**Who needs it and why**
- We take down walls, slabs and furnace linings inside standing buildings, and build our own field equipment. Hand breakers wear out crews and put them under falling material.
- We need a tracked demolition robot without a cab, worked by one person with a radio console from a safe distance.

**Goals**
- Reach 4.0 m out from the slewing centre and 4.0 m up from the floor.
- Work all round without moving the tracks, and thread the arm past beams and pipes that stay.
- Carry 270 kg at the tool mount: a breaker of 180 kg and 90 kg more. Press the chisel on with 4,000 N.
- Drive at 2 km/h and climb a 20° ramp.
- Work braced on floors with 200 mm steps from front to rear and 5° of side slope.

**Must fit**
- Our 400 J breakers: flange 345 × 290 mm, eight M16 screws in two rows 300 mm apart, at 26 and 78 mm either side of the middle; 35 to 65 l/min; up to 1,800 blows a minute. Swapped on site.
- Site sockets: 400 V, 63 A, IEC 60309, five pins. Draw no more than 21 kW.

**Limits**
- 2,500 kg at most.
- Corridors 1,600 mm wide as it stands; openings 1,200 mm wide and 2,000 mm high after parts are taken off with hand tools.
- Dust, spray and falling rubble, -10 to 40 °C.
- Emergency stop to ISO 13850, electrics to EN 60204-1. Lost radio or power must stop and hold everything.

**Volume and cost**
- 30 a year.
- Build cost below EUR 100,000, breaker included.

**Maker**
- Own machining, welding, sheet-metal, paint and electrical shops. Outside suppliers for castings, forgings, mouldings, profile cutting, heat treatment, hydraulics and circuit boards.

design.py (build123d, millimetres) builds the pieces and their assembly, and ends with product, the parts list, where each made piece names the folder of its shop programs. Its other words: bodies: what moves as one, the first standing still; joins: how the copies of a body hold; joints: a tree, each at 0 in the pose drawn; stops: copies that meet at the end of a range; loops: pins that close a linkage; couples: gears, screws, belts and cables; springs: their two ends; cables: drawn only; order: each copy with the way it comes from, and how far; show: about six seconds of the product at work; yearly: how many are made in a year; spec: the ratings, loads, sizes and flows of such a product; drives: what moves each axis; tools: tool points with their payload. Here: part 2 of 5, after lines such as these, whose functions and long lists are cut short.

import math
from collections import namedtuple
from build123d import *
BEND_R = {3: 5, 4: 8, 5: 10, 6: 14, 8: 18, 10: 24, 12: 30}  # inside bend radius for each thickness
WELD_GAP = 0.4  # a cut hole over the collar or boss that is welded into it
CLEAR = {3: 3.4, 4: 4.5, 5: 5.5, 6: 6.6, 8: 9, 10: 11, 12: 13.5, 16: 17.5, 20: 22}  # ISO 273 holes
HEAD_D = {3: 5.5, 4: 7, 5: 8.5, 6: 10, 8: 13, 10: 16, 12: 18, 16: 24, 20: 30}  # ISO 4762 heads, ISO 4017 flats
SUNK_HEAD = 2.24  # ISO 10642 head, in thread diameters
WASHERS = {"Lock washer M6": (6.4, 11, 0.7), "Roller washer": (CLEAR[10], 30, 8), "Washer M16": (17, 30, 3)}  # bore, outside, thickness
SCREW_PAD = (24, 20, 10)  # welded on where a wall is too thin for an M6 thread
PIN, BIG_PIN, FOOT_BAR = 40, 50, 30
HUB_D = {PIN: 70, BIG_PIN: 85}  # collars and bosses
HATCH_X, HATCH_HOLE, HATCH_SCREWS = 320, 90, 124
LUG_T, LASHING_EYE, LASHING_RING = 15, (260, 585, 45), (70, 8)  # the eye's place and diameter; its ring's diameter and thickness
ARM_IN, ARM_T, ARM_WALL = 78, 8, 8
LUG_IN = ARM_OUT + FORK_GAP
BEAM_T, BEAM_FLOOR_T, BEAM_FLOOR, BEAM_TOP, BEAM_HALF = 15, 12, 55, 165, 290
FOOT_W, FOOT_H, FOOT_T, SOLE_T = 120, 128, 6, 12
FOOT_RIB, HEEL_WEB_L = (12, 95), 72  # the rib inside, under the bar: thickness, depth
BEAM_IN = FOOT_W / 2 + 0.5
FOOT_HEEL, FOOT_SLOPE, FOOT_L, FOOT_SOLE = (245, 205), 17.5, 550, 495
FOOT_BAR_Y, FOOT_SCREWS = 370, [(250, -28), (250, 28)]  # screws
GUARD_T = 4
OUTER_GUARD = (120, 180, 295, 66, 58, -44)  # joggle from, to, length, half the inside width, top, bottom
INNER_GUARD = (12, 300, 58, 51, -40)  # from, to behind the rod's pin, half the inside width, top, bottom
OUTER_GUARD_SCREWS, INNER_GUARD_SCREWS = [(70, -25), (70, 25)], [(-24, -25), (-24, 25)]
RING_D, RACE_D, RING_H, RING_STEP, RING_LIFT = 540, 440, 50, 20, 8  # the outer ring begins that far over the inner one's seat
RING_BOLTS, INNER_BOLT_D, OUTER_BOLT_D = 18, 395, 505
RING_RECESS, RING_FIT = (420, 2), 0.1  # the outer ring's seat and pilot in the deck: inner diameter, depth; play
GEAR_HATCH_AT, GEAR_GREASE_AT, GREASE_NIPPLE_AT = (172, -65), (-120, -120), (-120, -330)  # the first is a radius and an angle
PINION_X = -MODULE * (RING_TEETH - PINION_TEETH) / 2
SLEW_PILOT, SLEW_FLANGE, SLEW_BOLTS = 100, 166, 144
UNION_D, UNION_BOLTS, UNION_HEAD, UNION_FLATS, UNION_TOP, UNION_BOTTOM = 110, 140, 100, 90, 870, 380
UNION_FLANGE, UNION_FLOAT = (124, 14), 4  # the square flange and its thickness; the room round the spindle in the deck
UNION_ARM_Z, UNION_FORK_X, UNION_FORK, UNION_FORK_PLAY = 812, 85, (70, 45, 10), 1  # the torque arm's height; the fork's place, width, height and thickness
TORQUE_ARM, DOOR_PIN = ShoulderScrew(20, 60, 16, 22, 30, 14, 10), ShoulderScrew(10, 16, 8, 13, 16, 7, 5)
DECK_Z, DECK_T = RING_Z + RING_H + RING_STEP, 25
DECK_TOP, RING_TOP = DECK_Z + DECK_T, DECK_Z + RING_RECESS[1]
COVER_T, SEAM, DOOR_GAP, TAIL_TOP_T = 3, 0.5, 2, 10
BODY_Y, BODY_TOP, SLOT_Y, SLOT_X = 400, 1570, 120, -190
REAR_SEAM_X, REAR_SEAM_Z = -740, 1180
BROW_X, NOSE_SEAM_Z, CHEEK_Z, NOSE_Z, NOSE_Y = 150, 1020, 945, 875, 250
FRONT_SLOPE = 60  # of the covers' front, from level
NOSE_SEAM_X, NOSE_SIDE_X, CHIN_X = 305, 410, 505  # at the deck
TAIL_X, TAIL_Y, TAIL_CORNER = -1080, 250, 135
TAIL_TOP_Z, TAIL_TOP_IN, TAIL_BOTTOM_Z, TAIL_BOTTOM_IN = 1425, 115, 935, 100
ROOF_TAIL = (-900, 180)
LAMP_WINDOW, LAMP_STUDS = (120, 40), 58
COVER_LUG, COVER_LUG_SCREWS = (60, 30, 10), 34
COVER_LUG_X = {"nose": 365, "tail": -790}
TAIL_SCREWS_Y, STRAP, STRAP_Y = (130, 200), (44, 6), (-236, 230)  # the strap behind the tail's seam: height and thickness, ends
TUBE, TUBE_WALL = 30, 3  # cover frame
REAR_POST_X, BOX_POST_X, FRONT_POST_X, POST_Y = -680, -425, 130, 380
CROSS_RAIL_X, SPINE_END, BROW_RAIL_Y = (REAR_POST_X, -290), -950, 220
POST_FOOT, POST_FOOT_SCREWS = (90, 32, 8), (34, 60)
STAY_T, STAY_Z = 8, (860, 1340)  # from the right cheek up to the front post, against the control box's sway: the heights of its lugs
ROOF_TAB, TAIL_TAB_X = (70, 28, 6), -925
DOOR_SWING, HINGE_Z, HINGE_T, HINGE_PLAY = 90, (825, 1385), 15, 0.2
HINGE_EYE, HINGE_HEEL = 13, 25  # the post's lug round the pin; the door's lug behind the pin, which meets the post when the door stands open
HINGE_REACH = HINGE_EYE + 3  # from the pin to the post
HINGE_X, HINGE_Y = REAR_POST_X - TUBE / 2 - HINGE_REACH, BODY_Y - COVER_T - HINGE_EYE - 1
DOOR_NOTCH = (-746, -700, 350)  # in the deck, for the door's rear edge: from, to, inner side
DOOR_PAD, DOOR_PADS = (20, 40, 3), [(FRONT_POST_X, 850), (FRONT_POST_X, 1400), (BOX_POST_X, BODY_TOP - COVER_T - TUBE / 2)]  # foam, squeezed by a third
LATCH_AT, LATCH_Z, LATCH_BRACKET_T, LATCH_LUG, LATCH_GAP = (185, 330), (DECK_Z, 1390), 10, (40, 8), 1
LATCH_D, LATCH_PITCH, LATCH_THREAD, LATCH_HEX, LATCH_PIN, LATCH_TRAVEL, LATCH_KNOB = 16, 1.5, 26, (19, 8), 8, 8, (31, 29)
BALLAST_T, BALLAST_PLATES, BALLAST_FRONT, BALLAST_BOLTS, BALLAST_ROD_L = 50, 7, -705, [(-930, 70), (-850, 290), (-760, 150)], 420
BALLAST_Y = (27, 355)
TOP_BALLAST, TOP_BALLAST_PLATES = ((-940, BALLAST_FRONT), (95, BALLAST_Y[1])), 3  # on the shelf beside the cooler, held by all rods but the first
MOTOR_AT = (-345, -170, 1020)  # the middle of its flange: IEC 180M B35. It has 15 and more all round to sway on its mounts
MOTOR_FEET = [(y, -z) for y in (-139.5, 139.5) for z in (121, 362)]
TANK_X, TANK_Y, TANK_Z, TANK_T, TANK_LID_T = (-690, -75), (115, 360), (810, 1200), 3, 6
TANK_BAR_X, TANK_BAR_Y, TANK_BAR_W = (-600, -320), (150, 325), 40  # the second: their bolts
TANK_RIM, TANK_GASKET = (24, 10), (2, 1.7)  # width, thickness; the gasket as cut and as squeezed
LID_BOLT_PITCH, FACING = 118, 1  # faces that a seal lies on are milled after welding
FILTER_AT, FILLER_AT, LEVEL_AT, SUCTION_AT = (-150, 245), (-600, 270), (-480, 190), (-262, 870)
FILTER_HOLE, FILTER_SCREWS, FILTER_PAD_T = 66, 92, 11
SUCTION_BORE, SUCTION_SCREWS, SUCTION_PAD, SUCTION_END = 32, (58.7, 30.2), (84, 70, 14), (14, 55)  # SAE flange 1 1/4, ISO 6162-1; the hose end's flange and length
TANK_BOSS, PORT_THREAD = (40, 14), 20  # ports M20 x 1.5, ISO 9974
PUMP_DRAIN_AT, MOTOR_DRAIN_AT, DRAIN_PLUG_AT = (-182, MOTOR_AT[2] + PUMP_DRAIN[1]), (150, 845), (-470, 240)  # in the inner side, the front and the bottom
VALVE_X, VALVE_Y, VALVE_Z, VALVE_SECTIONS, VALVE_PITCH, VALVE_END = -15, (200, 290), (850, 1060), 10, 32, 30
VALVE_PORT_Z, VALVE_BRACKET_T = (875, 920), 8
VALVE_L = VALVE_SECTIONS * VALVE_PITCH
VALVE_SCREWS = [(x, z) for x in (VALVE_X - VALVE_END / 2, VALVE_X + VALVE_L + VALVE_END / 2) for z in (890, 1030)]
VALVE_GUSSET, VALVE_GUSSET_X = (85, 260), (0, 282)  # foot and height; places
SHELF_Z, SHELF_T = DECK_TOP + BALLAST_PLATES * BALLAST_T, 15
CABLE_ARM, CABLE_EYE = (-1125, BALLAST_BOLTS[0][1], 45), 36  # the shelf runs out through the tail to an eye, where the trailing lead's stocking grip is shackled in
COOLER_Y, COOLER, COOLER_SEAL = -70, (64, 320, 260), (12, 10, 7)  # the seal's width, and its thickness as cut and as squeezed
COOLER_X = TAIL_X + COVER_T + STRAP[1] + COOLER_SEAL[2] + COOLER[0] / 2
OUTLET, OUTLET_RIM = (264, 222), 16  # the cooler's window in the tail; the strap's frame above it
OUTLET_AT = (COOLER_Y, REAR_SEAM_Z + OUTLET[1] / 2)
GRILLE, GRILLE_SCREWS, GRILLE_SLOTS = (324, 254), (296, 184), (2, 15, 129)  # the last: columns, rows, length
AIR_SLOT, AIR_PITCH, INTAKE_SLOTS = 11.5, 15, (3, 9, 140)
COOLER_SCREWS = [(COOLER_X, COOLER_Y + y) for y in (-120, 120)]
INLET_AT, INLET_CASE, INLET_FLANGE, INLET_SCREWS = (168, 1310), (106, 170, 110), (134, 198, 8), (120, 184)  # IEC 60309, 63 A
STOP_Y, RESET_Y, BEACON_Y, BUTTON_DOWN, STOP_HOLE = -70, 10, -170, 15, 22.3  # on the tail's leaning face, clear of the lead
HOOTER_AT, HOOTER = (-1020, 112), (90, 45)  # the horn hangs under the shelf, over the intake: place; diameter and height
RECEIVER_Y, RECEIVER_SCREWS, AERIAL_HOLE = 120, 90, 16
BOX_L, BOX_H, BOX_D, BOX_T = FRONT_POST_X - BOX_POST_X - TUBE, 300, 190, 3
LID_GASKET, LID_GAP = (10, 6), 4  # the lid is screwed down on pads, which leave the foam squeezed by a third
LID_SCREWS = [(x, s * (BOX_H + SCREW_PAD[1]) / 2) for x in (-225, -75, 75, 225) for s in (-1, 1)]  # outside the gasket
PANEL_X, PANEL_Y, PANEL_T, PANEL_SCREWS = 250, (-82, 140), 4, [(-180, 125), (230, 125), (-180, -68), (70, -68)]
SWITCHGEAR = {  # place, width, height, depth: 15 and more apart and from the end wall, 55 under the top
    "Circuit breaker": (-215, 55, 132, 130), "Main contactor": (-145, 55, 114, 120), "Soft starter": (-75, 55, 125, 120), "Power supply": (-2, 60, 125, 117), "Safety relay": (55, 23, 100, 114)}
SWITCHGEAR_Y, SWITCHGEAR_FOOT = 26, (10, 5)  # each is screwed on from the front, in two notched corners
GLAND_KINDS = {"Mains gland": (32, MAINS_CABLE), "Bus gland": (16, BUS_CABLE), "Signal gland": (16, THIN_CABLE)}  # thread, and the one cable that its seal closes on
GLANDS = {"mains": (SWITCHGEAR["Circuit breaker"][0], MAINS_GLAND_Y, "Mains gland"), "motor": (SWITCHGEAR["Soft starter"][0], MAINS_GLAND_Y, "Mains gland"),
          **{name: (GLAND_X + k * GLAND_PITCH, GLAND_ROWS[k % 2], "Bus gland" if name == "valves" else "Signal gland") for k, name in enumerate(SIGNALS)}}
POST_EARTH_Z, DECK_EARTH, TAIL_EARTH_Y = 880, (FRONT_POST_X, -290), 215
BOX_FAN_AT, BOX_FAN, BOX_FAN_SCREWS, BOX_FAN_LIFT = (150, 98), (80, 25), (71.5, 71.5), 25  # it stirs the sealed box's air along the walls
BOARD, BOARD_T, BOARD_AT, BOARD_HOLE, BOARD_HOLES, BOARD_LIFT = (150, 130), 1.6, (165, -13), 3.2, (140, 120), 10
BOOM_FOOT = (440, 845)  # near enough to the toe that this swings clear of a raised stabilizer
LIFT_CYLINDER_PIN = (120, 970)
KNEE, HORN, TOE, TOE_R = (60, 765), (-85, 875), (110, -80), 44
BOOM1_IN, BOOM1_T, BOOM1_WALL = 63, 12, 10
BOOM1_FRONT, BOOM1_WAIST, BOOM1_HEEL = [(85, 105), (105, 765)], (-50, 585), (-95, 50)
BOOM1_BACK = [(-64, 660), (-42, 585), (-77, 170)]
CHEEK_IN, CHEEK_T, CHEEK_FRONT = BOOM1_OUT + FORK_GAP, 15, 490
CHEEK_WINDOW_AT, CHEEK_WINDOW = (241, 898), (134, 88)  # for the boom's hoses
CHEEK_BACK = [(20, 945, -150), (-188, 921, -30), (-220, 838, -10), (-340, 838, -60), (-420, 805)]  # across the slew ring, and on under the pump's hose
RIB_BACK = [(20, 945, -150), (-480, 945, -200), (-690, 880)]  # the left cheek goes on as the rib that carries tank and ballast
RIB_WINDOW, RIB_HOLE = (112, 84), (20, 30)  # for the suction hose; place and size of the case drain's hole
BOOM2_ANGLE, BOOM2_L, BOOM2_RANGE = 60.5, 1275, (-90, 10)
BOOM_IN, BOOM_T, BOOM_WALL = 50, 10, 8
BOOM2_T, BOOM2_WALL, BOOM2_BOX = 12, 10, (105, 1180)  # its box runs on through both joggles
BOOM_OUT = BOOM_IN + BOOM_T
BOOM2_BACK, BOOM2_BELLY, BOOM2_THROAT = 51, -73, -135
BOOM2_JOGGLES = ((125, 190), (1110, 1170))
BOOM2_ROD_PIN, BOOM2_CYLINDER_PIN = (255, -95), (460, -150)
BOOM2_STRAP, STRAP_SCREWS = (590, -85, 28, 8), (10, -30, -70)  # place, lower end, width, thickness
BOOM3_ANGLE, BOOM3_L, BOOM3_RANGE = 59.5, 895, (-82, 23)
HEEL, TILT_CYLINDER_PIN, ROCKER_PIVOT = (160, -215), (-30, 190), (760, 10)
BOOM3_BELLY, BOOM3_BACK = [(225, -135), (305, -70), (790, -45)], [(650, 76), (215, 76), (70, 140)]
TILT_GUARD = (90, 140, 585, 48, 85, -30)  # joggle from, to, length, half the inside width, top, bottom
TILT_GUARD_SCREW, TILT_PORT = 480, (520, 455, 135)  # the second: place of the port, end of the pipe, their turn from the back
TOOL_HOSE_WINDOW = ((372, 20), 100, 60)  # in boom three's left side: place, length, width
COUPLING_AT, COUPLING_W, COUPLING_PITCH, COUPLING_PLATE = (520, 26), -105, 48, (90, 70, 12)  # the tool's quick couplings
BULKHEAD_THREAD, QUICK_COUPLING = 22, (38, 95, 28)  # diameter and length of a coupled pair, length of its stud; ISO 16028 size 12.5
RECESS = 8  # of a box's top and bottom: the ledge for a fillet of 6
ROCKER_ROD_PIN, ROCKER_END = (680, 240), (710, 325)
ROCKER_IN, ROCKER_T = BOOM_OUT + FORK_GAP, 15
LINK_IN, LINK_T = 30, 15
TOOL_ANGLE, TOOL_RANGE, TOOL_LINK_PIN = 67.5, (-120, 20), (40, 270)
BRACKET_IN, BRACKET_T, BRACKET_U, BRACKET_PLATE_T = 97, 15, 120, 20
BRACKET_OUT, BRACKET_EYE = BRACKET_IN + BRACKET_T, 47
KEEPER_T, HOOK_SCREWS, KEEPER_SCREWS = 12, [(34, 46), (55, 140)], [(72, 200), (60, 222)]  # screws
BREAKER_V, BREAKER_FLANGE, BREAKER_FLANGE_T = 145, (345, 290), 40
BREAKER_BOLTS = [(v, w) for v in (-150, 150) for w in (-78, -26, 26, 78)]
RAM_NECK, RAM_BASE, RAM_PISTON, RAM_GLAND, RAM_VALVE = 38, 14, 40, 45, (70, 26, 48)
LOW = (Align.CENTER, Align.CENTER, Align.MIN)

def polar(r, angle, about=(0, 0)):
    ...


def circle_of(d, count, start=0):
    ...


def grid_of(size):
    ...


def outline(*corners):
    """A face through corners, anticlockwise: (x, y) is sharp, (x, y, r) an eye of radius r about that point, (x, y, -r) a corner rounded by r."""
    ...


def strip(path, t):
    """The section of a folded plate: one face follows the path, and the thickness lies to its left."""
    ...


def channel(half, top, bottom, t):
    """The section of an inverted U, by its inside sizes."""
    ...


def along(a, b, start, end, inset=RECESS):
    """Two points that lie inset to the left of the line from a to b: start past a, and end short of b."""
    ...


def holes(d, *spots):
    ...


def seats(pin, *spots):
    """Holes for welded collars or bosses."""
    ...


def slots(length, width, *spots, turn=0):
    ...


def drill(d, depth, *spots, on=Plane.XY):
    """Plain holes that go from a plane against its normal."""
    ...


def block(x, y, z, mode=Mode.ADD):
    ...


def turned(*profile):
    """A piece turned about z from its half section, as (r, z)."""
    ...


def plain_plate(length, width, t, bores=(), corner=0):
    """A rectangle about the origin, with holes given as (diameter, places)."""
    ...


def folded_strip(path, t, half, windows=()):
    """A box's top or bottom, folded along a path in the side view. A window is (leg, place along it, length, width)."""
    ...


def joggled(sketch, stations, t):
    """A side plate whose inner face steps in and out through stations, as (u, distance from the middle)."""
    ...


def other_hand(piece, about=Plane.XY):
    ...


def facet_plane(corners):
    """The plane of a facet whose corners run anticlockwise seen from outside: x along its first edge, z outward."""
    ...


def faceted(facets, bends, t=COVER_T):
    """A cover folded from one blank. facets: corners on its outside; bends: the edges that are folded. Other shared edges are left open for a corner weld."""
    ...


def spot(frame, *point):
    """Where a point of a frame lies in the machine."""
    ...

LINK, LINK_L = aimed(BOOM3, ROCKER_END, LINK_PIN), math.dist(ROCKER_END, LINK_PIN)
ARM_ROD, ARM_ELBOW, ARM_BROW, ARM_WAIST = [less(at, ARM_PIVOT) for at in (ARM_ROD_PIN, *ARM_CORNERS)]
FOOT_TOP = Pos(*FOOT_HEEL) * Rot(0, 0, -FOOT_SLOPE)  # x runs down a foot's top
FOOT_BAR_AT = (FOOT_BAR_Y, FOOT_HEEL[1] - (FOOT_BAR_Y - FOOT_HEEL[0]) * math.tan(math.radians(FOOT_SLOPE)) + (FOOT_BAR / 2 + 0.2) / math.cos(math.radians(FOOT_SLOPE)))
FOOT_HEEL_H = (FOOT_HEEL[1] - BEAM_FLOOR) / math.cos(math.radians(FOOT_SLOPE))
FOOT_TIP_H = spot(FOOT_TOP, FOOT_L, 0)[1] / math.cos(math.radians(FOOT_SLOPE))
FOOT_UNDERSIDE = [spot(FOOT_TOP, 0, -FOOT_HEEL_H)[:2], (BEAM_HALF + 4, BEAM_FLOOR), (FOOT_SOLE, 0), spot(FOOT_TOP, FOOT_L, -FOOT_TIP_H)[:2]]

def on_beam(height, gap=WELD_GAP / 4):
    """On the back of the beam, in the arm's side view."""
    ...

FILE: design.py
def make_arm_shield():
    return folded_strip(along(on_beam(BEAM_TOP, 0), ARM_BROW, 2, 10, inset=2), ARM_WALL, ARM_IN)


def make_beam_plate():
    y, h = FOOT_BAR_AT
    half = [(BEAM_HALF, BEAM_FLOOR), (y + 18, h - 62, -40), (y, h, 28), (y - 110, BEAM_TOP, -200)]
    with BuildPart() as plate:
        with BuildSketch():
            add(outline(*half, *[(-c[0], *c[1:]) for c in half[::-1]]))
            holes(FOOT_BAR + WELD_GAP, (y, h), (-y, h))
        extrude(amount=BEAM_T)
    return plate.part


def make_beam_floor():
    return plain_plate(2 * BEAM_HALF, 2 * (BEAM_IN + BEAM_T + 4), BEAM_FLOOR_T, [(CLEAR[12], [(s * y, a) for y, a in FOOT_SCREWS for s in (-1, 1)])])


def make_beam_roof():
    return folded_strip([(-190, 84), (0, 144), (190, 84)], ARM_WALL, BEAM_IN)


def make_foot_shell():
    with BuildPart() as shell:
        with BuildSketch(Plane(FOOT_TOP * Location(Plane.ZY))):
            add(channel(FOOT_W / 2 - FOOT_T, -FOOT_T, -FOOT_H, FOOT_T))
        extrude(amount=-FOOT_L)
        with BuildSketch():
            Polygon(*FOOT_UNDERSIDE, spot(FOOT_TOP, FOOT_L, 10)[:2], spot(FOOT_TOP, 0, 10)[:2], align=None)
        extrude(amount=FOOT_W, both=True, mode=Mode.INTERSECT)
    return shell.part


def make_foot_sole():
    (heel, floor), *middle, (tip, _) = FOOT_UNDERSIDE
    with BuildPart() as sole:
        add(folded_strip([(heel + 4, floor), *middle, (tip, 0)], SOLE_T, FOOT_W / 2 - FOOT_T))
        drill(12, SOLE_T, *FOOT_SCREWS, on=Plane.XZ.offset(-BEAM_FLOOR))
    return sole.part


def foot_end(height):
    with BuildPart() as plate:
        with BuildSketch():
            w, r = FOOT_W / 2, BEND_R[FOOT_T] + FOOT_T
            add(outline((-w, 3 - height), (w, 3 - height), (w, 0, -r), (-w, 0, -r)))
        extrude(amount=FOOT_T)
    return plate.part


def make_foot_tip():
    return foot_end(FOOT_TIP_H)


def make_foot_heel():
    return foot_end(FOOT_HEEL_H)


def make_heel_web():
    """It carries the shell's web on down to the beam's floor, deeper than the brake can fold"""
    root, tip = [spot(FOOT_TOP, u, -FOOT_H)[:2] for u in (0, HEEL_WEB_L)]
    with BuildPart() as web:
        with BuildSketch():
            add(outline(FOOT_UNDERSIDE[0], (tip[0], BEAM_FLOOR), tip, root))
        extrude(amount=FOOT_T)
    return web.part


def make_foot_rib():
    """It leads the bar's force into both webs."""
    (t, depth), w, r = FOOT_RIB, FOOT_W / 2 - FOOT_T, BEND_R[FOOT_T]
    with BuildPart() as rib:
        with BuildSketch():
            add(outline((-w, -FOOT_T - depth), (w, -FOOT_T - depth), (w, -FOOT_T, -r), (-w, -FOOT_T, -r)))
        extrude(amount=t)
    return rib.part


def make_right_outer_guard_side():
    """Its rear end forks over the collar of the cylinder's pin."""
    start, end, length, half, top, bottom = OUTER_GUARD
    with BuildSketch() as side:
        add(outline((0, bottom), (length - 28, bottom), (length, bottom + 34), (length, top), (24, top), (0, -bottom)))
        holes(HUB_D[PIN] + 2, (0, 0))
    wide = LUG_IN + LUG_T + 1
    return joggled(side.sketch, [(0, wide), (start, wide), (end, half), (length, half)], GUARD_T)


def make_left_outer_guard_side():
    return other_hand(make_right_outer_guard_side())


def make_outer_guard_top():
    start, end, length, half, _, _ = OUTER_GUARD
    wide = LUG_IN + LUG_T + 1 + GUARD_T
    edge = [(24, -wide), (start + 1, -wide, -12), (end + 1, -half - GUARD_T, -8), (length, -half - GUARD_T)]
    with BuildPart() as top:
        with BuildSketch():
            add(outline(*edge, *[(c[0], -c[1], *c[2:]) for c in edge[::-1]]))
            holes(CLEAR[6], *OUTER_GUARD_SCREWS)
        extrude(amount=GUARD_T)
    return top.part


def make_inner_guard():
    start, end, half, top, bottom = INNER_GUARD
    with BuildPart() as guard:
        with BuildSketch(Plane.ZY.offset(start)):
            add(channel(half, top, bottom, GUARD_T))
        extrude(amount=end - start)
        block((-RAM_NECK - 2, 0), (bottom, HUB_D[PIN] / 2 + 1), (-2 * half, 2 * half), Mode.SUBTRACT)  # clears the rod's eye
        drill(CLEAR[6], GUARD_T, *INNER_GUARD_SCREWS, on=Plane.XZ.offset(-top))
    return guard.part


# ---------------------------------------------------------------- Deck and what stands on it


def slope_x(z):
    return BROW_X + (BODY_TOP - z) / math.tan(math.radians(FRONT_SLOPE))


LAMP_FACET = [(NOSE_SIDE_X, -BODY_Y, DECK_TOP), (slope_x(NOSE_Z), -NOSE_Y, NOSE_Z), (slope_x(CHEEK_Z), -BODY_Y, CHEEK_Z)]
LAMP_PLANE = facet_plane(LAMP_FACET)
CHIN_Y = BODY_Y + (CHIN_X - NOSE_SIDE_X) * LAMP_PLANE.z_dir.X / LAMP_PLANE.z_dir.Y
LAMP = Location(Plane(origin=LAMP_PLANE.origin, x_dir=(CHIN_X - NOSE_SIDE_X, BODY_Y - CHIN_Y, 0), z_dir=LAMP_PLANE.z_dir)) * Pos(122, 50)
LUG_Y = BODY_Y - COVER_T - COVER_LUG[1] / 2
POSTS = [Pos(x, s * POST_Y) * Rot(0, 0, turn) for x, s, turn in [(REAR_POST_X, -1, 0), (REAR_POST_X, 1, 0), (BOX_POST_X, -1, 0), (FRONT_POST_X, -1, 180), (FRONT_POST_X, 1, 180)]]  # their feet lie along x
LATCH_HOLES = [(LATCH_AT[0], s * LATCH_AT[1]) for s in (-1, 1)]
MOUNTS = [(MOTOR_AT[0] + z, MOTOR_AT[1] + y) for y, z in MOTOR_FEET]
OUTER_BOLTS, TANK_BOLTS = circle_of(OUTER_BOLT_D, RING_BOLTS, 180 / RING_BOLTS), [(x, y) for x in TANK_BAR_X for y in TANK_BAR_Y]
GEAR_HATCH = Pos(*polar(*GEAR_HATCH_AT), DECK_TOP) * Rot(0, 0, GEAR_HATCH_AT[1] + 90)


def lug_screws(x):
    return [(x + s * COVER_LUG_SCREWS / 2, LUG_Y) for s in (-1, 1)]


def make_deck():
    """Once the cheeks are welded on, the slew ring's recess and the drive's bore are cut in one set-up: they fix the gears' centre distance."""
    y, tail, (start, end, inner) = BODY_Y - COVER_T - SEAM, TAIL_X + TAIL_BOTTOM_IN, DOOR_NOTCH
    edge = [(tail, -TAIL_Y), (tail + TAIL_CORNER, -y), (start, -y), (start, -inner, -12), (end, -inner, -4), (end, -y),
            (NOSE_SIDE_X, -y), (CHIN_X, -CHIN_Y), (CHIN_X, -SLOT_Y), (CHEEK_FRONT, -CHEEK_IN - 22), (CHEEK_FRONT, -CHEEK_IN), (360, -CHEEK_IN, -10)]
    with BuildPart() as deck:
        with BuildSketch():
            add(outline(*edge, *[(c[0], -c[1], *c[2:]) for c in edge[::-1]]))
            holes(UNION_HEAD + 2 * UNION_FLOAT, (0, 0))
            holes(SLEW_PILOT, (PINION_X, 0))
            holes(16, *OUTER_BOLTS)
            holes(LATCH_D, *LATCH_HOLES)
            holes(HATCH_HOLE, polar(*GEAR_HATCH_AT))  # over the teeth and the inner ring's bolts, which the slew brings round under it
            holes(CLEAR[8], *[(x, s * y) for lug in COVER_LUG_X.values() for x, y in lug_screws(lug) for s in (-1, 1)])
            holes(CLEAR[10], *TANK_BOLTS)
            holes(20, *BALLAST_BOLTS)
            holes(12, *MOUNTS, *[(PINION_X + x, y) for x, y in circle_of(SLEW_BOLTS, 4, 45)])
            holes(8, *[spot(post, x, 0)[:2] for post in POSTS for x in POST_FOOT_SCREWS], *[spot(GEAR_HATCH, *at)[:2] for at in circle_of(HATCH_SCREWS, 2)])
            holes(6, GEAR_GREASE_AT, GREASE_NIPPLE_AT)
            holes(TANK_BOSS[0] + 10, DRAIN_PLUG_AT)
        extrude(amount=DECK_T)
        with BuildSketch():
            Circle((RING_D + RING_FIT) / 2)
            holes(RING_RECESS[0], (0, 0))
        extrude(amount=RING_RECESS[1], mode=Mode.SUBTRACT)
    return deck.part


def cheek_outline(back):
    with BuildSketch() as side:
        add(outline((back[-1][0], DECK_TOP), (CHEEK_FRONT, DECK_TOP), (*BOOM_FOOT, 60), (345, 990, -60), (*LIFT_CYLINDER_PIN, 55), *back))
        with Locations(CHEEK_WINDOW_AT):
            RectangleRounded(*CHEEK_WINDOW, 22, mode=Mode.SUBTRACT)
        seats(BIG_PIN, BOOM_FOOT)
        seats(PIN, LIFT_CYLINDER_PIN)
    return side.sketch


def make_cheek():
    with BuildPart() as cheek:
        extrude(cheek_outline(CHEEK_BACK), amount=CHEEK_T, dir=(0, 0, 1))
    return cheek.part


def make_long_cheek():
    with BuildPart() as cheek:
        with BuildSketch():
            add(cheek_outline(RIB_BACK))
            with Locations(SUCTION_AT):
                RectangleRounded(*RIB_WINDOW, 16, mode=Mode.SUBTRACT)
            holes(RIB_HOLE[1], (RIB_HOLE[0], MOTOR_DRAIN_AT[1]))
        extrude(amount=CHEEK_T)
    return cheek.part


def make_union_fork():
    """It stands on the deck and takes the union's spindle round by its torque arm. The arm slides and swings in the slot, so the spindle follows its housing."""
    (width, height, t), slot = UNION_FORK, TORQUE_ARM.d + UNION_FORK_PLAY
    with BuildPart() as fork:
        with BuildSketch():
            add(outline((-width / 2, 0), (width / 2, 0), (width / 2 - 8, height, -6), (8 - width / 2, height, -6)))
            slots(2 * (DECK_TOP + height - UNION_ARM_Z + 1) + slot, slot, (0, height), turn=90)
        extrude(amount=t)
    return fork.part


def make_ballast_plate():
    tail, (inner, outer) = TAIL_X + TAIL_BOTTOM_IN + 10, BALLAST_Y
    with BuildPart() as plate:
        with BuildSketch():
            add(outline((tail, inner, -20), (BALLAST_FRONT, inner, -20), (BALLAST_FRONT, outer, -50), (tail + 100, outer, -20), (tail, TAIL_Y - 6, -20)))
            holes(CLEAR[20] + 2, *BALLAST_BOLTS)
        extrude(amount=BALLAST_T)
    return plate.part


def make_top_ballast_plate():
    """Its outer front corner clears the door's rear edge, as the lower plates' does."""
    (back, front), (inner, outer) = TOP_BALLAST
    with BuildPart() as plate:
        with BuildSketch():
            add(outline((back, inner, -20), (front, inner, -20), (front, outer, -50), (back, outer, -20)))
            holes(CLEAR[20] + 2, *BALLAST_BOLTS[1:])
        extrude(amount=BALLAST_T)
    return plate.part


def make_cooler_shelf():
    back, front, right = COOLER_X - COOLER[0] / 2, COOLER_X + COOLER[0] / 2, COOLER_Y - COOLER[1] / 2
    x, y, r = CABLE_ARM
    with BuildPart() as shelf:
        with BuildSketch():
            add(outline((back, right, -8), (front + 10, right, -8), (-900, 30, -20), (BALLAST_FRONT, TOP_BALLAST[1][0], -15), (BALLAST_FRONT, 325, -50), (-880, 325, -15),
                        (back + 20, y + r, -20), CABLE_ARM, (back, y - r, -15)))
            holes(CABLE_EYE, (x, y))
            holes(CLEAR[20], *BALLAST_BOLTS)
            holes(CLEAR[8], *COOLER_SCREWS)
            holes(8, HOOTER_AT)
        extrude(amount=SHELF_T)
    return shelf.part


def make_tank_shell():
    """Bottom and both ends."""
    with BuildPart() as shell:
        with BuildSketch(Plane.XZ.offset(-TANK_Y[0] - TANK_T)):
            add(strip([(TANK_X[0], TANK_Z[1]), (TANK_X[0], TANK_Z[0]), (TANK_X[1], TANK_Z[0]), (TANK_X[1], TANK_Z[1])], TANK_T))
        extrude(amount=TANK_Y[0] - TANK_Y[1] + 2 * TANK_T)
        drill(CLEAR[PORT_THREAD], TANK_T, MOTOR_DRAIN_AT, on=Plane.YZ.offset(TANK_X[1]))
        drill(CLEAR[PORT_THREAD], TANK_T, DRAIN_PLUG_AT, on=Plane.XY.offset(TANK_Z[0] + TANK_T))
    return shell.part


def tank_side(*outlets):
    r = BEND_R[TANK_T] + TANK_T
    with BuildPart() as side:
        with BuildSketch():
            add(outline((TANK_X[0], TANK_Z[0], -r), (TANK_X[1], TANK_Z[0], -r), (TANK_X[1], TANK_Z[1]), (TANK_X[0], TANK_Z[1])))
            for d, at in outlets:
                holes(d, at)
        extrude(amount=TANK_T)
    return side.part


def make_tank_inner_side():
    return tank_side((SUCTION_BORE + 2, SUCTION_AT), (CLEAR[PORT_THREAD], PUMP_DRAIN_AT))


def make_tank_outer_side():
    return tank_side()


def make_tank_baffle():
    """It parts the returning oil from the suction side, and is open at its lower corners."""
    y0, y1, z0 = TANK_Y[0] + TANK_T, TANK_Y[1] - TANK_T, TANK_Z[0] + TANK_T
    with BuildPart() as baffle:
        with BuildSketch():
            add(outline((y0 + 45, z0), (y1 - 45, z0), (y1, z0 + 45), (y1, TANK_Z[1] - 120), (y0, TANK_Z[1] - 120), (y0, z0 + 45)))
        extrude(amount=TANK_T)
    return baffle.part


def lid_bolts():
    (x0, x1), (y0, y1) = [(a + TANK_RIM[0] / 2, b - TANK_RIM[0] / 2) for a, b in (TANK_X, TANK_Y)]
    count = round((x1 - x0) / LID_BOLT_PITCH)
    return [(x0 + (x1 - x0) * k / count, y) for k in range(count + 1) for y in (y0, y1)] + [(x, (y0 + y1) / 2) for x in (x0, x1)]


def tank_top(t, bolt, ports=()):
    """A plate with these ports, as (diameter, place), or else an open frame."""
    length, width = TANK_X[1] - TANK_X[0], TANK_Y[1] - TANK_Y[0]
    with BuildPart() as plate:
        with BuildSketch():
            with Locations((sum(TANK_X) / 2, sum(TANK_Y) / 2)):
                Rectangle(length, width)
                if not ports:
                    RectangleRounded(length - 2 * TANK_RIM[0], width - 2 * TANK_RIM[0], 10, mode=Mode.SUBTRACT)
            holes(bolt, *lid_bolts())
            for d, at in ports:
                holes(d, at)
        extrude(amount=t)
    return plate.part


def make_tank_rim():
    return tank_top(TANK_RIM[1], 6)


def make_tank_gasket():
    return tank_top(TANK_GASKET[0], CLEAR[6])


def make_tank_lid():
    """It comes off, so that both chambers can be cleaned."""
    return tank_top(TANK_LID_T, CLEAR[6], [(FILTER_HOLE, FILTER_AT), (CLEAR[PORT_THREAD], FILLER_AT), (CLEAR[PORT_THREAD], LEVEL_AT)])


def make_tank_bar():
    span = TANK_BAR_Y[1] - TANK_BAR_Y[0]
    return plain_plate(TANK_BAR_W, TANK_Y[1] - TANK_Y[0], TANK_Z[0] - DECK_TOP, [(10, circle_of(span, 2, 90))])


def make_suction_pad():
    """The tank's wall closes its threads behind, as it does the filter pad's."""
    return plain_plate(*SUCTION_PAD, [(SUCTION_BORE, [(0, 0)]), (10, grid_of(SUCTION_SCREWS))], corner=10)


def make_filter_pad():
    return plain_plate(FILTER_HOLE + 28, FILTER_SCREWS + 28, FILTER_PAD_T, [(FILTER_HOLE, [(0, 0)]), (8, circle_of(FILTER_SCREWS, 2, 90))], corner=20)


def make_tank_boss():
    with BuildPart() as pad:
        with BuildSketch():
            Circle(TANK_BOSS[0] / 2)
            holes(PORT_THREAD, (0, 0))
        extrude(amount=TANK_BOSS[1])
    return pad.part


def make_valve_bracket():
    """In the side view. It is welded to the deck and stayed by two gussets."""
    with BuildPart() as bracket:
        with BuildSketch():
            start, end = VALVE_X - VALVE_END, VALVE_X + VALVE_L + VALVE_END
            add(outline((start, DECK_TOP), (end, DECK_TOP), (end, VALVE_Z[1], -8), (start, VALVE_Z[1], -8)))
            holes(CLEAR[8], *VALVE_SCREWS)
        extrude(amount=VALVE_BRACKET_T)
    return bracket.part


def make_valve_gusset():
    """Its heel is cut off for the bracket's seam."""
    foot, height = VALVE_GUSSET
    with BuildPart() as gusset:
        with BuildSketch():
            add(outline((10, 0), (foot, 0), (foot, 15), (15, height), (0, height), (0, 10)))
        extrude(amount=VALVE_BRACKET_T)
    return gusset.part


# ---------------------------------------------------------------- Cover frame and control box

RAIL_Z = BODY_TOP - COVER_T - TUBE / 2
POST_Z = DECK_TOP + POST_FOOT[2]


def square_tube(length):
    with BuildPart() as tube:
        with BuildSketch():
            RectangleRounded(TUBE, TUBE, 4)
            RectangleRounded(TUBE - 2 * TUBE_WALL, TUBE - 2 * TUBE_WALL, 4 - TUBE_WALL, mode=Mode.SUBTRACT)
        extrude(amount=length)
    return tube.part


def make_post():
    return square_tube(RAIL_Z - TUBE / 2 - POST_Z)


def make_side_rail():
    return square_tube(FRONT_POST_X - REAR_POST_X + TUBE)


def make_cross_rail():
    return square_tube(2 * POST_Y - TUBE)


def make_brow_rail():
    return square_tube(POST_Y - TUBE / 2 - BROW_RAIL_Y)


def make_spine():
    return square_tube(CROSS_RAIL_X[1] - CROSS_RAIL_X[0] - TUBE)


def make_tail_spine():
    return square_tube(CROSS_RAIL_X[0] - TUBE / 2 - SPINE_END)


def make_post_foot():
    with BuildPart() as foot:
        with BuildSketch():
            with Locations((-TUBE / 2 - 1, 0)):
                Rectangle(*POST_FOOT[:2], align=(Align.MIN, Align.CENTER))
            holes(CLEAR[8], *[(x, 0) for x in POST_FOOT_SCREWS])
            holes(10, (0, 0))  # vents the post
        extrude(amount=POST_FOOT[2])
    return foot.part


STAY_ENDS = [(-CHEEK_IN - CHEEK_T - COVER_LUG[1] / 2, STAY_Z[0]), (TUBE / 2 + COVER_LUG[1] / 2 - POST_Y, STAY_Z[1])]
STAY_SCREWS = [(y, z + s * COVER_LUG_SCREWS / 2) for y, z in STAY_ENDS for s in (-1, 1)]


def make_stay():
    """In the front view. It is screwed on, and comes off for the lift cylinder's pin."""
    (y0, z0), (y1, z1), w, h = *STAY_ENDS, COVER_LUG[1] / 2 - 2, COVER_LUG[0] / 2
    with BuildPart() as stay:
        with BuildSketch():
            add(outline((y0 - w, z0 - h, -5), (y0 + w, z0 - h, -5), (y0 + w, z0 + h - 5, -20), (y1 + w, z1 + h, -5), (y1 - w, z1 + h, -5), (y1 - w, z1 - h + 5, -20)))
            holes(CLEAR[8], *STAY_SCREWS)
        extrude(amount=STAY_T)
    return stay.part


def make_screw_pad():
    return plain_plate(*SCREW_PAD, [(6, [(0, 0)])])


def make_post_lug():
    """The hinges' and latches' plates are drawn about their pins, with y outward. This one is welded from below, as the door's lug turns on it."""
    with BuildPart() as lug:
        with BuildSketch():
            add(outline((0, 0, HINGE_EYE), (HINGE_REACH, -HINGE_EYE), (HINGE_REACH, HINGE_EYE)))
            holes(DOOR_PIN.thread, (0, 0))
        extrude(amount=HINGE_T)
    return lug.part


def make_door_lug():
    skin, nose = BODY_Y - COVER_T - HINGE_Y, HINGE_REACH - 1
    with BuildPart() as lug:
        with BuildSketch():
            add(outline((-HINGE_HEEL, -HINGE_REACH, -3), (nose, -HINGE_REACH, -nose), (nose, skin), (-HINGE_HEEL, skin)))
            holes(DOOR_PIN.d + HINGE_PLAY, (0, 0))
        extrude(amount=HINGE_T)
    return lug.part


def make_latch_bracket():
    post, side, r = FRONT_POST_X + TUBE / 2 - LATCH_AT[0], POST_Y + TUBE / 2 - 4 - LATCH_AT[1], LATCH_LUG[0] / 2
    with BuildPart() as bracket:
        with BuildSketch():
            add(outline((0, 0, r), (post + 15, side), (post, side), (post, side - TUBE)))
            holes(LATCH_D, (0, 0))
        extrude(amount=LATCH_BRACKET_T)
    return bracket.part


def make_latch_lug():
    (width, t), skin = LATCH_LUG, BODY_Y - COVER_T - LATCH_AT[1]
    with BuildPart() as lug:
        with BuildSketch():
            add(outline((0, 0, width / 2 - 5), (width / 2, skin), (-width / 2, skin)))
            holes(LATCH_PIN + 0.5, (0, 0))
        extrude(amount=t)
    return lug.part


def make_door_pad():
    return plain_plate(*DOOR_PAD, corner=3)

def switchgear_feet(name, at=(0, 0)):
    _, width, height, _ = SWITCHGEAR[name]
    return [(at[0] + s * (width - SWITCHGEAR_FOOT[0]) / 2, at[1] + s * (height - SWITCHGEAR_FOOT[0]) / 2) for s in (-1, 1)]


BOARD_POSTS = [(BOARD_AT[0] + x, BOARD_AT[1] + y) for x, y in grid_of(BOARD_HOLES)]
BOX_FAN_POSTS = [(BOX_FAN_AT[0] + x, BOX_FAN_AT[1] + y) for x, y in grid_of(BOX_FAN_SCREWS)]
SWITCHGEAR_HOLES = {name: switchgear_feet(name, (x, SWITCHGEAR_Y)) for name, (x, *_) in SWITCHGEAR.items()}


def make_control_box():
    """Back, top and bottom; only the glands pass through it."""
    with BuildPart() as box:
        with BuildSketch(Plane.YZ):
            add(strip([(-BOX_H / 2, BOX_D), (-BOX_H / 2, 0), (BOX_H / 2, 0), (BOX_H / 2, BOX_D)], BOX_T))
        extrude(amount=BOX_L / 2 - BOX_T, both=True)
        for *at, kind in GLANDS.values():
            drill(GLAND_KINDS[kind][0] + 0.5, BOX_T, at, on=Plane.XY.offset(BOX_T))
    return box.part


def make_control_box_end():
    r = BEND_R[BOX_T] + BOX_T
    with BuildPart() as end:
        with BuildSketch():
            add(outline((-BOX_H / 2, 0, -r), (BOX_H / 2, 0, -r), (BOX_H / 2, BOX_D), (-BOX_H / 2, BOX_D)))
        extrude(amount=BOX_T)
    return end.part


def make_control_box_lid():
    return plain_plate(BOX_L - 2 * SEAM, BOX_H + 2 * SCREW_PAD[1], BOX_T, [(CLEAR[6], LID_SCREWS)], corner=8)


def make_lid_gasket():
    width, t = LID_GASKET
    with BuildPart() as gasket:
        with BuildSketch():
            RectangleRounded(BOX_L - 2 * SEAM, BOX_H, 2)
            RectangleRounded(BOX_L - 2 * width, BOX_H - 2 * width, 2, mode=Mode.SUBTRACT)
        extrude(amount=t)
    return gasket.part


def make_mounting_panel():
    with BuildPart() as panel:
        with BuildSketch():
            with Locations((0, sum(PANEL_Y) / 2)):
                RectangleRounded(2 * PANEL_X, PANEL_Y[1] - PANEL_Y[0], 4)
            holes(CLEAR[6], *PANEL_SCREWS)
            holes(4, *[s for spots in SWITCHGEAR_HOLES.values() for s in spots], *BOX_FAN_POSTS)
            holes(3, *BOARD_POSTS)
        extrude(amount=PANEL_T)
    return panel.part


def make_controller_board():
    return plain_plate(*BOARD, BOARD_T, [(BOARD_HOLE, grid_of(BOARD_HOLES))])


# ---------------------------------------------------------------- Covers, in the machine's frame


def make_right_cover():
    """The door: side and front slope, with a gap to tail, roof and nose."""
    rear, top, low, front = REAR_SEAM_X + DOOR_GAP, BODY_TOP - COVER_T - DOOR_GAP, NOSE_SEAM_Z + DOOR_GAP, NOSE_SEAM_X - DOOR_GAP
    brow, seam = (slope_x(top), -BODY_Y, top), (slope_x(low), -BODY_Y, low)
    side = [(rear, -BODY_Y, DECK_Z), (front, -BODY_Y, DECK_Z), (front, -BODY_Y, DECK_TOP), seam, brow, (rear, -BODY_Y, top)]
    slope = [brow, seam, (seam[0], -SLOT_Y, low), (brow[0], -SLOT_Y, top)]
    return faceted([side, slope], [(seam, brow)])


def make_left_cover():
    return other_hand(make_right_cover(), Plane.XZ)


def make_roof():
    """The right half; turned over, it is the left one."""
    with BuildPart() as roof:
        with BuildSketch():
            brow = slope_x(BODY_TOP - COVER_T)
            add(outline((REAR_SEAM_X, -BODY_Y), (brow, -BODY_Y, -2), (brow, -SLOT_Y, -2), (SLOT_X, -SLOT_Y, -3), (SLOT_X, -SEAM), (ROOF_TAIL[0], -SEAM), (ROOF_TAIL[0], -ROOF_TAIL[1])))
        extrude(amount=COVER_T / 2, both=True)
    return roof.part


def make_right_nose():
    foot, peak, cheek = LAMP_FACET
    seam, chin, inner = (slope_x(NOSE_SEAM_Z), -BODY_Y, NOSE_SEAM_Z), (CHIN_X, -CHIN_Y, DECK_TOP), (peak[0], -SLOT_Y, NOSE_Z)
    slope = [seam, cheek, peak, inner, (seam[0], -SLOT_Y, NOSE_SEAM_Z)]
    side = [(NOSE_SEAM_X, -BODY_Y, DECK_TOP), foot, cheek, seam]
    with BuildPart() as nose:
        add(faceted([slope, side, [foot, chin, peak, cheek], [chin, (CHIN_X, -SLOT_Y, DECK_TOP), inner, peak]], [(seam, cheek), (cheek, peak), (peak, inner)]))
        with BuildSketch(Plane(LAMP)):
            RectangleRounded(*LAMP_WINDOW, 4)
        extrude(amount=-COVER_T, mode=Mode.SUBTRACT)
    return nose.part


def make_left_nose():
    return other_hand(make_right_nose(), Plane.XZ)


def tail_panel(knuckle, end, inset):
    """Half of the tail's height: upright from the seam to the knuckle, then leaning in by inset up or down to its end."""
    ring = lambda z, x=0: [(TAIL_X + TAIL_CORNER + x, BODY_Y, z), (TAIL_X + x, TAIL_Y, z), (TAIL_X + x, -TAIL_Y, z), (TAIL_X + TAIL_CORNER + x, -BODY_Y, z)]
    a, b, c = ring(REAR_SEAM_Z), ring(knuckle), ring(end, inset)
    facets = [[low[k], low[k + 1], high[k + 1], high[k]] for low, high in ((a, b), (b, c)) for k in range(3)]
    facets += [[a[3], (REAR_SEAM_X, -BODY_Y, REAR_SEAM_Z), (REAR_SEAM_X, -BODY_Y, end), c[3], b[3]], [a[0], b[0], c[0], (REAR_SEAM_X, BODY_Y, end), (REAR_SEAM_X, BODY_Y, REAR_SEAM_Z)]]
    return faceted([f if end > knuckle else f[::-1] for f in facets], [*zip(a, b), *zip(b, b[1:])])


TAIL_FACE = Plane(origin=(TAIL_X, 0, 0), x_dir=(0, 1, 0), z_dir=(1, 0, 0))  # y and z of the machine; its normal points in
TAIL_PLATE_Z = BODY_TOP - COVER_T
TAIL_RIM_Z = TAIL_PLATE_Z + 0.7 * SEAM  # so that the leaning facets reach the top plate
RECEIVER = Location(Plane(origin=(TAIL_X + TAIL_TOP_IN / 2, RECEIVER_Y, (TAIL_TOP_Z + TAIL_RIM_Z) / 2), x_dir=(0, -1, 0), z_dir=(TAIL_TOP_Z - TAIL_RIM_Z, 0, TAIL_TOP_IN)))
STOP, RESET, BEACON, TAIL_EARTH = [RECEIVER * Pos(RECEIVER_Y - y, -BUTTON_DOWN) for y in (STOP_Y, RESET_Y, BEACON_Y, TAIL_EARTH_Y)]
INTAKE = Plane(origin=(TAIL_X + TAIL_BOTTOM_IN / 2, 0, (TAIL_BOTTOM_Z + DECK_TOP) / 2), x_dir=(0, 1, 0), z_dir=(TAIL_BOTTOM_Z - DECK_TOP, 0, TAIL_BOTTOM_IN))
GRILLE_HOLES = [(OUTLET_AT[0] + y, OUTLET_AT[1] + z) for y, z in grid_of(GRILLE_SCREWS)]
STRAP_HOLES = [(y, REAR_SEAM_Z + STRAP[0] / 4) for y in TAIL_SCREWS_Y]
INLET = Location(TAIL_FACE) * Pos(*INLET_AT) * Rot(0, 180, 0)


def air_slots(columns, rows, length):
    with BuildSketch() as field:
        with GridLocations(length + 2 * COVER_T, AIR_PITCH, columns, rows):
            SlotOverall(length, AIR_SLOT)
    return field.sketch


def make_upper_tail():
    with BuildPart() as tail:
        add(tail_panel(TAIL_TOP_Z, TAIL_RIM_Z, TAIL_TOP_IN))
        with BuildSketch(TAIL_FACE):
            with Locations((COOLER_Y, REAR_SEAM_Z)):
                RectangleRounded(OUTLET[0], 2 * OUTLET[1], 6)  # the cooler's outlet, open to the seam
            with Locations(INLET_AT):
                RectangleRounded(INLET_CASE[0] + 1, INLET_CASE[1] + 1, 6)
                with GridLocations(*INLET_SCREWS, 2, 2):
                    Circle(CLEAR[5] / 2)
            with Locations(*STRAP_HOLES, *GRILLE_HOLES):
                Circle(CLEAR[6] / 2)
        extrude(amount=COVER_T, mode=Mode.SUBTRACT)
        for button in (STOP, RESET, BEACON):
            drill(STOP_HOLE, COVER_T, (0, 0), on=Plane(button))
        drill(AERIAL_HOLE, COVER_T, (0, 0), on=Plane(RECEIVER))
        drill(CLEAR[6], COVER_T, *circle_of(RECEIVER_SCREWS, 2), on=Plane(RECEIVER))
    return tail.part


def make_lower_tail():
    with BuildPart() as tail:
        add(tail_panel(TAIL_BOTTOM_Z, DECK_TOP, TAIL_BOTTOM_IN))
        extrude(INTAKE * air_slots(*INTAKE_SLOTS), amount=COVER_T, mode=Mode.SUBTRACT)  # air for the motor, low down and turned away from the cooler's outlet
        with BuildSketch(TAIL_FACE):
            with Locations((CABLE_ARM[1], SHELF_Z + SHELF_T / 2)):
                RectangleRounded(2 * CABLE_ARM[2] + 6, SHELF_T + 4, 2)  # the cable arm
        extrude(amount=COVER_T, mode=Mode.SUBTRACT)
    return tail.part


def make_tail_top():
    back = TAIL_X + TAIL_TOP_IN
    edge = [(back, -TAIL_Y), (back + TAIL_CORNER, -BODY_Y), (REAR_SEAM_X - 2 * SEAM, -BODY_Y), (ROOF_TAIL[0] - 2 * SEAM, -ROOF_TAIL[1])]
    with BuildPart() as top:
        with BuildSketch():
            add(outline(*edge, *[(x, -y) for x, y in edge[::-1]]))
        extrude(amount=TAIL_TOP_T)
    return top.part


def make_tail_strap():
    """It backs the tail's seam, and rises as a frame round the cooler's outlet."""
    (height, t), (right, left) = STRAP, STRAP_Y
    low, high, frame, top = REAR_SEAM_Z - height / 2, REAR_SEAM_Z + height / 2, 2 * COOLER_Y - right, REAR_SEAM_Z + OUTLET[1] + OUTLET_RIM
    with BuildPart() as strap:
        with BuildSketch():
            add(outline((right, low), (left, low), (left, high), (frame, high, -4), (frame, top, -6), (right, top, -6)))
            with Locations(OUTLET_AT):
                RectangleRounded(*OUTLET, 6, mode=Mode.SUBTRACT)
            holes(6, *STRAP_HOLES, *GRILLE_HOLES)
        extrude(amount=t)
    return strap.part


def make_cooler_seal():
    width, t, _ = COOLER_SEAL
    with BuildPart() as seal:
        with BuildSketch():
            RectangleRounded(OUTLET[0] + 2 * width, OUTLET[1] + 2 * width, 6 + width)
            RectangleRounded(*OUTLET, 6, mode=Mode.SUBTRACT)
        extrude(amount=t)
    return seal.part


def make_grille():
    """It comes off by itself, so that the cooler can be blown out."""
    with BuildPart() as grille:
        with BuildSketch():
            RectangleRounded(*GRILLE, 10)
            add(air_slots(*GRILLE_SLOTS), mode=Mode.SUBTRACT)
            holes(CLEAR[6], *grid_of(GRILLE_SCREWS))
        extrude(amount=COVER_T)
    return grille.part


def make_cover_lug():
    return plain_plate(*COVER_LUG, [(8, [(s * COVER_LUG_SCREWS / 2, 0) for s in (-1, 1)])])


def make_roof_tab():
    return plain_plate(*ROOF_TAB, [(CLEAR[6], [(0, ROOF_TAB[1] / 2 - TUBE / 2)])])


# ---------------------------------------------------------------- Boom


def make_boom_one_side():
    with BuildPart() as side:
        with BuildSketch():
            add(outline((*TOE, TOE_R), (*BOOM1_FRONT[0], -200), (*KNEE, 54), (*HORN, 48), (*BOOM1_WAIST, -400), (*BOOM1_HEEL, -60), (0, 0, 58)))
            seats(BIG_PIN, (0, 0), KNEE)
            seats(PIN, HORN, TOE)
        extrude(amount=BOOM1_T)
    return side.part


def make_boom_one_front():
    return folded_strip(along(*BOOM1_FRONT, 50, 40), BOOM1_WALL, BOOM1_IN)


def make_boom_one_back():
    return folded_strip(BOOM1_BACK, BOOM1_WALL, BOOM1_IN)


def make_right_boom_two_side():
    """Its lower edge runs in one shallow sweep from the knee's eye to the rod's, so that the joggle has no notch beside it."""
    (a, b), (c, d) = BOOM2_JOGGLES
    with BuildSketch() as side:
        add(outline((0, 0, BOOM2_BACK + 3), (b, BOOM2_THROAT, -200), (*BOOM2_ROD_PIN, 48), (360, -130, -60), (*BOOM2_CYLINDER_PIN, 48),
                    (760, BOOM2_BELLY, -400), (d + 12, BOOM2_BELLY), (BOOM2_L, 0, BOOM2_BACK), (a - 12, BOOM2_BACK)))
        seats(BIG_PIN, (0, 0))
        seats(PIN, BOOM2_ROD_PIN, BOOM2_CYLINDER_PIN, (BOOM2_L, 0))
        holes(8, *[(BOOM2_STRAP[0], v) for v in STRAP_SCREWS])
    bent = joggled(side.sketch, [(-100, CHEEK_IN), (a, CHEEK_IN), (b, BOOM_IN), (c, BOOM_IN), (d, ROCKER_IN), (BOOM2_L + 100, ROCKER_IN)], BOOM2_T)
    with BuildPart() as plate:  # from its inner face: the edge that crosses the joggle aslant is cut square to the plate
        thicken(bent.faces().filter_by(lambda face: face.normal_at().Z < -0.5), amount=-BOOM2_T)
    return plate.part


def make_left_boom_two_side():
    return other_hand(make_right_boom_two_side())


def boom_two_wall(path, windows=()):
    """It widens into both forks, and so holds the sides where they are joggled."""
    (a, b), (c, d) = BOOM2_JOGGLES
    r = BEND_R[BOOM2_T]
    edge = [(BOOM2_BOX[0], -CHEEK_IN), (a, -CHEEK_IN, -r), (b, -BOOM_IN, -r - BOOM2_T), (c, -BOOM_IN, -r - BOOM2_T), (d, -ROCKER_IN, -r), (BOOM2_BOX[1], -ROCKER_IN)]
    with BuildPart() as wall:
        add(folded_strip(path, BOOM2_WALL, CHEEK_IN + 1, windows))
        extrude(Plane.XZ * outline(*edge, *[(c[0], -c[1], *c[2:]) for c in edge[::-1]]), amount=BODY_Y, both=True, mode=Mode.INTERSECT)
    return wall.part


def make_boom_two_back():
    return boom_two_wall([(u, BOOM2_BACK - RECESS) for u in BOOM2_BOX[::-1]])


def make_boom_two_belly():
    v = BOOM2_BELLY + RECESS
    return boom_two_wall([(BOOM2_BOX[0], -56), (380, -56), (520, v), (BOOM2_BOX[1], v)], [(2, 100, 100, 46)])  # the window lets two hoses out


def make_boom_two_strap():
    _, bottom, width, t = BOOM2_STRAP
    with BuildPart() as strap:
        with BuildSketch():
            add(outline((0, bottom, width / 2), (0, BOOM2_BACK - 4, width / 2)))
            holes(CLEAR[8], *[(0, v) for v in STRAP_SCREWS])
        extrude(amount=t)
    return strap.part


def make_boom_three_side():
    with BuildPart() as side:
        with BuildSketch():
            add(outline((0, 0, 52), (70, -90, -70), (*HEEL, 48), (*BOOM3_BELLY[0], -150), (*BOOM3_BELLY[1], -150), BOOM3_BELLY[2], (BOOM3_L, 0, 47),
                        (*BOOM3_BACK[0], -300), (*BOOM3_BACK[1], -300), (*BOOM3_BACK[2], -100), (*TILT_CYLINDER_PIN, 48)))
            seats(PIN, (0, 0), HEEL, TILT_CYLINDER_PIN, ROCKER_PIVOT, (BOOM3_L, 0))
        extrude(amount=BOOM_T)
    return side.part


def make_boom_three_ported_side():
    """The left one, through which the tool's hoses come out."""
    at, length, width = TOOL_HOSE_WINDOW
    with BuildPart() as side:
        add(make_boom_three_side())
        with BuildSketch():
            with Locations(at):
                SlotOverall(length, width)
        extrude(amount=BOOM_T, mode=Mode.SUBTRACT)
    return side.part


def make_coupling_plate():
    length, width, t = COUPLING_PLATE
    with BuildPart() as plate:
        with BuildSketch():
            add(outline((-length / 2, 0), (length / 2, 0), (length / 2, width, -20), (-length / 2, width, -20)))
            holes(BULKHEAD_THREAD + 0.5, *[(s * COUPLING_PITCH / 2, -COUPLING_W - BOOM_OUT) for s in (-1, 1)])
        extrude(amount=t)
    return plate.part


def make_boom_three_belly():
    (u0, v0), (u1, v1), (u2, v2) = BOOM3_BELLY
    return folded_strip([(u0 + 4, v0 + 14), (u1 - 2, v1 + RECESS), (u2, v2 + RECESS), (u2 + 60, v2 + RECESS - 2)], BOOM_WALL, BOOM_IN)


def make_boom_three_back():
    (u0, v0), (u1, v1), _ = BOOM3_BACK
    return folded_strip([(BOOM3_L - 40, 44), (u0, v0 - RECESS), (u1 - 30, v1 - RECESS)], BOOM_WALL, BOOM_IN,
                        [(0, BOOM3_L - 40 - ROCKER_PIVOT[0], 26, 26)])  # for a grease gun


def make_right_tilt_guard_side():
    """Its rear end forks over the collar of the cylinder's pin."""
    start, end, length, half, top, bottom = TILT_GUARD
    with BuildSketch() as side:
        add(outline((0, -48), (start - 35, -48), (start - 8, bottom), (end + 8, bottom), (length, -8), (length, top), (start - 8, top), (0, 48)))
        with Locations((TILT_GUARD_SCREW, 0)):
            Circle(22)
        holes(HUB_D[PIN] + 2, (0, 0))
        holes(CLEAR[8], (TILT_GUARD_SCREW, 0))
    return joggled(side.sketch, [(0, BOOM_OUT + 2), (start, BOOM_OUT + 2), (end, half), (length, half)], GUARD_T)


def make_left_tilt_guard_side():
    return other_hand(make_right_tilt_guard_side())


def make_tilt_guard_top():
    _, end, length, half, top, _ = TILT_GUARD
    return folded_strip([(length, top), (end + 4, top)], GUARD_T, half)


def make_rocker():
    with BuildPart() as rocker:
        with BuildSketch():
            add(outline((*ROCKER_PIVOT, 48), (700, 135, -150), (*ROCKER_END, 48), (620, 225, -150), (640, 70, -200)))
            seats(PIN, ROCKER_PIVOT, ROCKER_ROD_PIN, ROCKER_END)
        extrude(amount=ROCKER_T)
    return rocker.part


def make_link_plate():
    with BuildPart() as link:
        with BuildSketch():
            add(outline((0, 0, 47), (LINK_L / 2, -34, -150), (LINK_L, 0, 47), (LINK_L / 2, 34, -150)))
            seats(PIN, (0, 0), (LINK_L, 0))
        extrude(amount=LINK_T)
    return link.part


def make_bracket_side():
    with BuildPart() as side:
        with BuildSketch():
            add(outline((0, 0, BRACKET_EYE), (BRACKET_U, -25), (BRACKET_U, 315), (*TOOL_LINK_PIN, BRACKET_EYE), (35, 185, -40), (30, 80, -50)))
            seats(PIN, (0, 0), TOOL_LINK_PIN)
            holes(8, *HOOK_SCREWS, *KEEPER_SCREWS)
        extrude(amount=BRACKET_T)
    return side.part


def make_bracket_plate():
    return plain_plate(*BREAKER_FLANGE, BRACKET_PLATE_T, [(16, BREAKER_BOLTS)], corner=14)


def keeper(corners, screws):
    """It shields the cap of a tool pin."""
    with BuildPart() as plate:
        extrude(outline(*corners), amount=KEEPER_T, dir=(0, 0, 1))
        with Locations(*[(*s, KEEPER_T) for s in screws]):
            CounterSinkHole(CLEAR[8] / 2, SUNK_HEAD * 8 / 2, counter_sink_angle=90)
    return plate.part


def make_right_hook():
    return keeper([(-35, -30, -45), (25, -30, -25), (60, 65, -100), (80, 160, -10), (30, 170, -6), (35, 75, -15), (-20, 50, -40), (-60, 70, -40), (-85, 105), (-95, 95), (-80, 20, -70)], HOOK_SCREWS)


def make_left_hook():
    return other_hand(make_right_hook())


def make_right_keeper():
    return keeper([(*KEEPER_SCREWS[0], 20), (TOOL_LINK_PIN[0] + 6, TOOL_LINK_PIN[1], 38)], KEEPER_SCREWS)


def make_left_keeper():
    return other_hand(make_right_keeper())


# ---------------------------------------------------------------- Bought: screws, bearing on z = 0


def screw(kind, d, length):
    head = HEAD_D[d]
    with BuildPart() as piece:
        add(turned((0, -length), (d / 2 - 0.6, -length), (d / 2, 0.6 - length), (d / 2, 0), (0, 0)))
        if kind == "Bolt":  # ISO 4017
            with BuildSketch():
                RegularPolygon(head / 2, 6, major_radius=False)
            extrude(amount=0.63 * d)
            return piece.part
        if kind == "Screw":  # ISO 4762
            top = d
            Cylinder(head / 2, top, align=LOW)
        elif kind == "Button screw":  # ISO 7380
            top = 0.55 * d
            add(turned((0, 0), (0.875 * d, 0), (0.875 * d, 0.1 * d), (0.75 * d, 0.26 * d), (0.4 * d, top), (0, top)))
        elif kind == "Sunk screw":  # ISO 10642
            top = 0
            add(turned((0, -0.62 * d), (d / 2, -0.62 * d), (SUNK_HEAD * d / 2, 0), (0, 0)))
        else:  # ISO 4026
            top = 0
        with BuildSketch(Plane.XY.offset(top)):
            RegularPolygon(0.4 * d if kind == "Screw" else 0.27 * d, 6, major_radius=False)
        extrude(amount=-0.45 * d, mode=Mode.SUBTRACT)
    return piece.part


def shoulder_screw(size):
    """The shoulder's end seats on z = 0."""
    r, top = size.thread / 2, size.length + size.top
    with BuildPart() as piece:
        add(turned((0, -size.reach), (r - 0.6, -size.reach), (r, 0.6 - size.reach), (r, 0), (size.d / 2, 0), (size.d / 2, size.length), (size.head / 2, size.length), (size.head / 2, top), (0, top)))
        with BuildSketch(Plane.XY.offset(top)):
            RegularPolygon(size.key / 2, 6, major_radius=False)
        extrude(amount=-0.6 * size.top, mode=Mode.SUBTRACT)
    return piece.part


def nut(d, flats, height):
    with BuildPart() as piece:
        with BuildSketch():
            RegularPolygon(flats / 2, 6, major_radius=False)
            holes(d, (0, 0))
        extrude(amount=height)
    return piece.part


def lock_nut(d, flats, height):
    """ISO 7040, with its nylon ring."""
    with BuildPart() as piece:
        add(nut(d, flats, height))
        add(turned((d / 2, height), (0.47 * flats, height), (0.4 * flats, height + 0.3 * d), (d / 2, height + 0.3 * d)))
    return piece.part


def washer(name):
    bore, outside, t = WASHERS[name]
    return turned((bore / 2, 0), (outside / 2, 0), (outside / 2, t), (bore / 2, t))


GREASE_NIPPLE_D = 6  # thread, major diameter
GREASE_NIPPLE_DEEP = 5.5  # length of the thread
GREASE_NIPPLE_AF = 7  # hexagon, across flats
GREASE_NIPPLE_BODY = 3  # height of the hexagon
GREASE_NIPPLE_ANGLE = 0  # the head's lean from the thread's axis
GREASE_NIPPLE_Z = 3  # height at which the head's axis leaves the thread's
GREASE_NIPPLE_OUT = 0  # along the head's axis to its foot
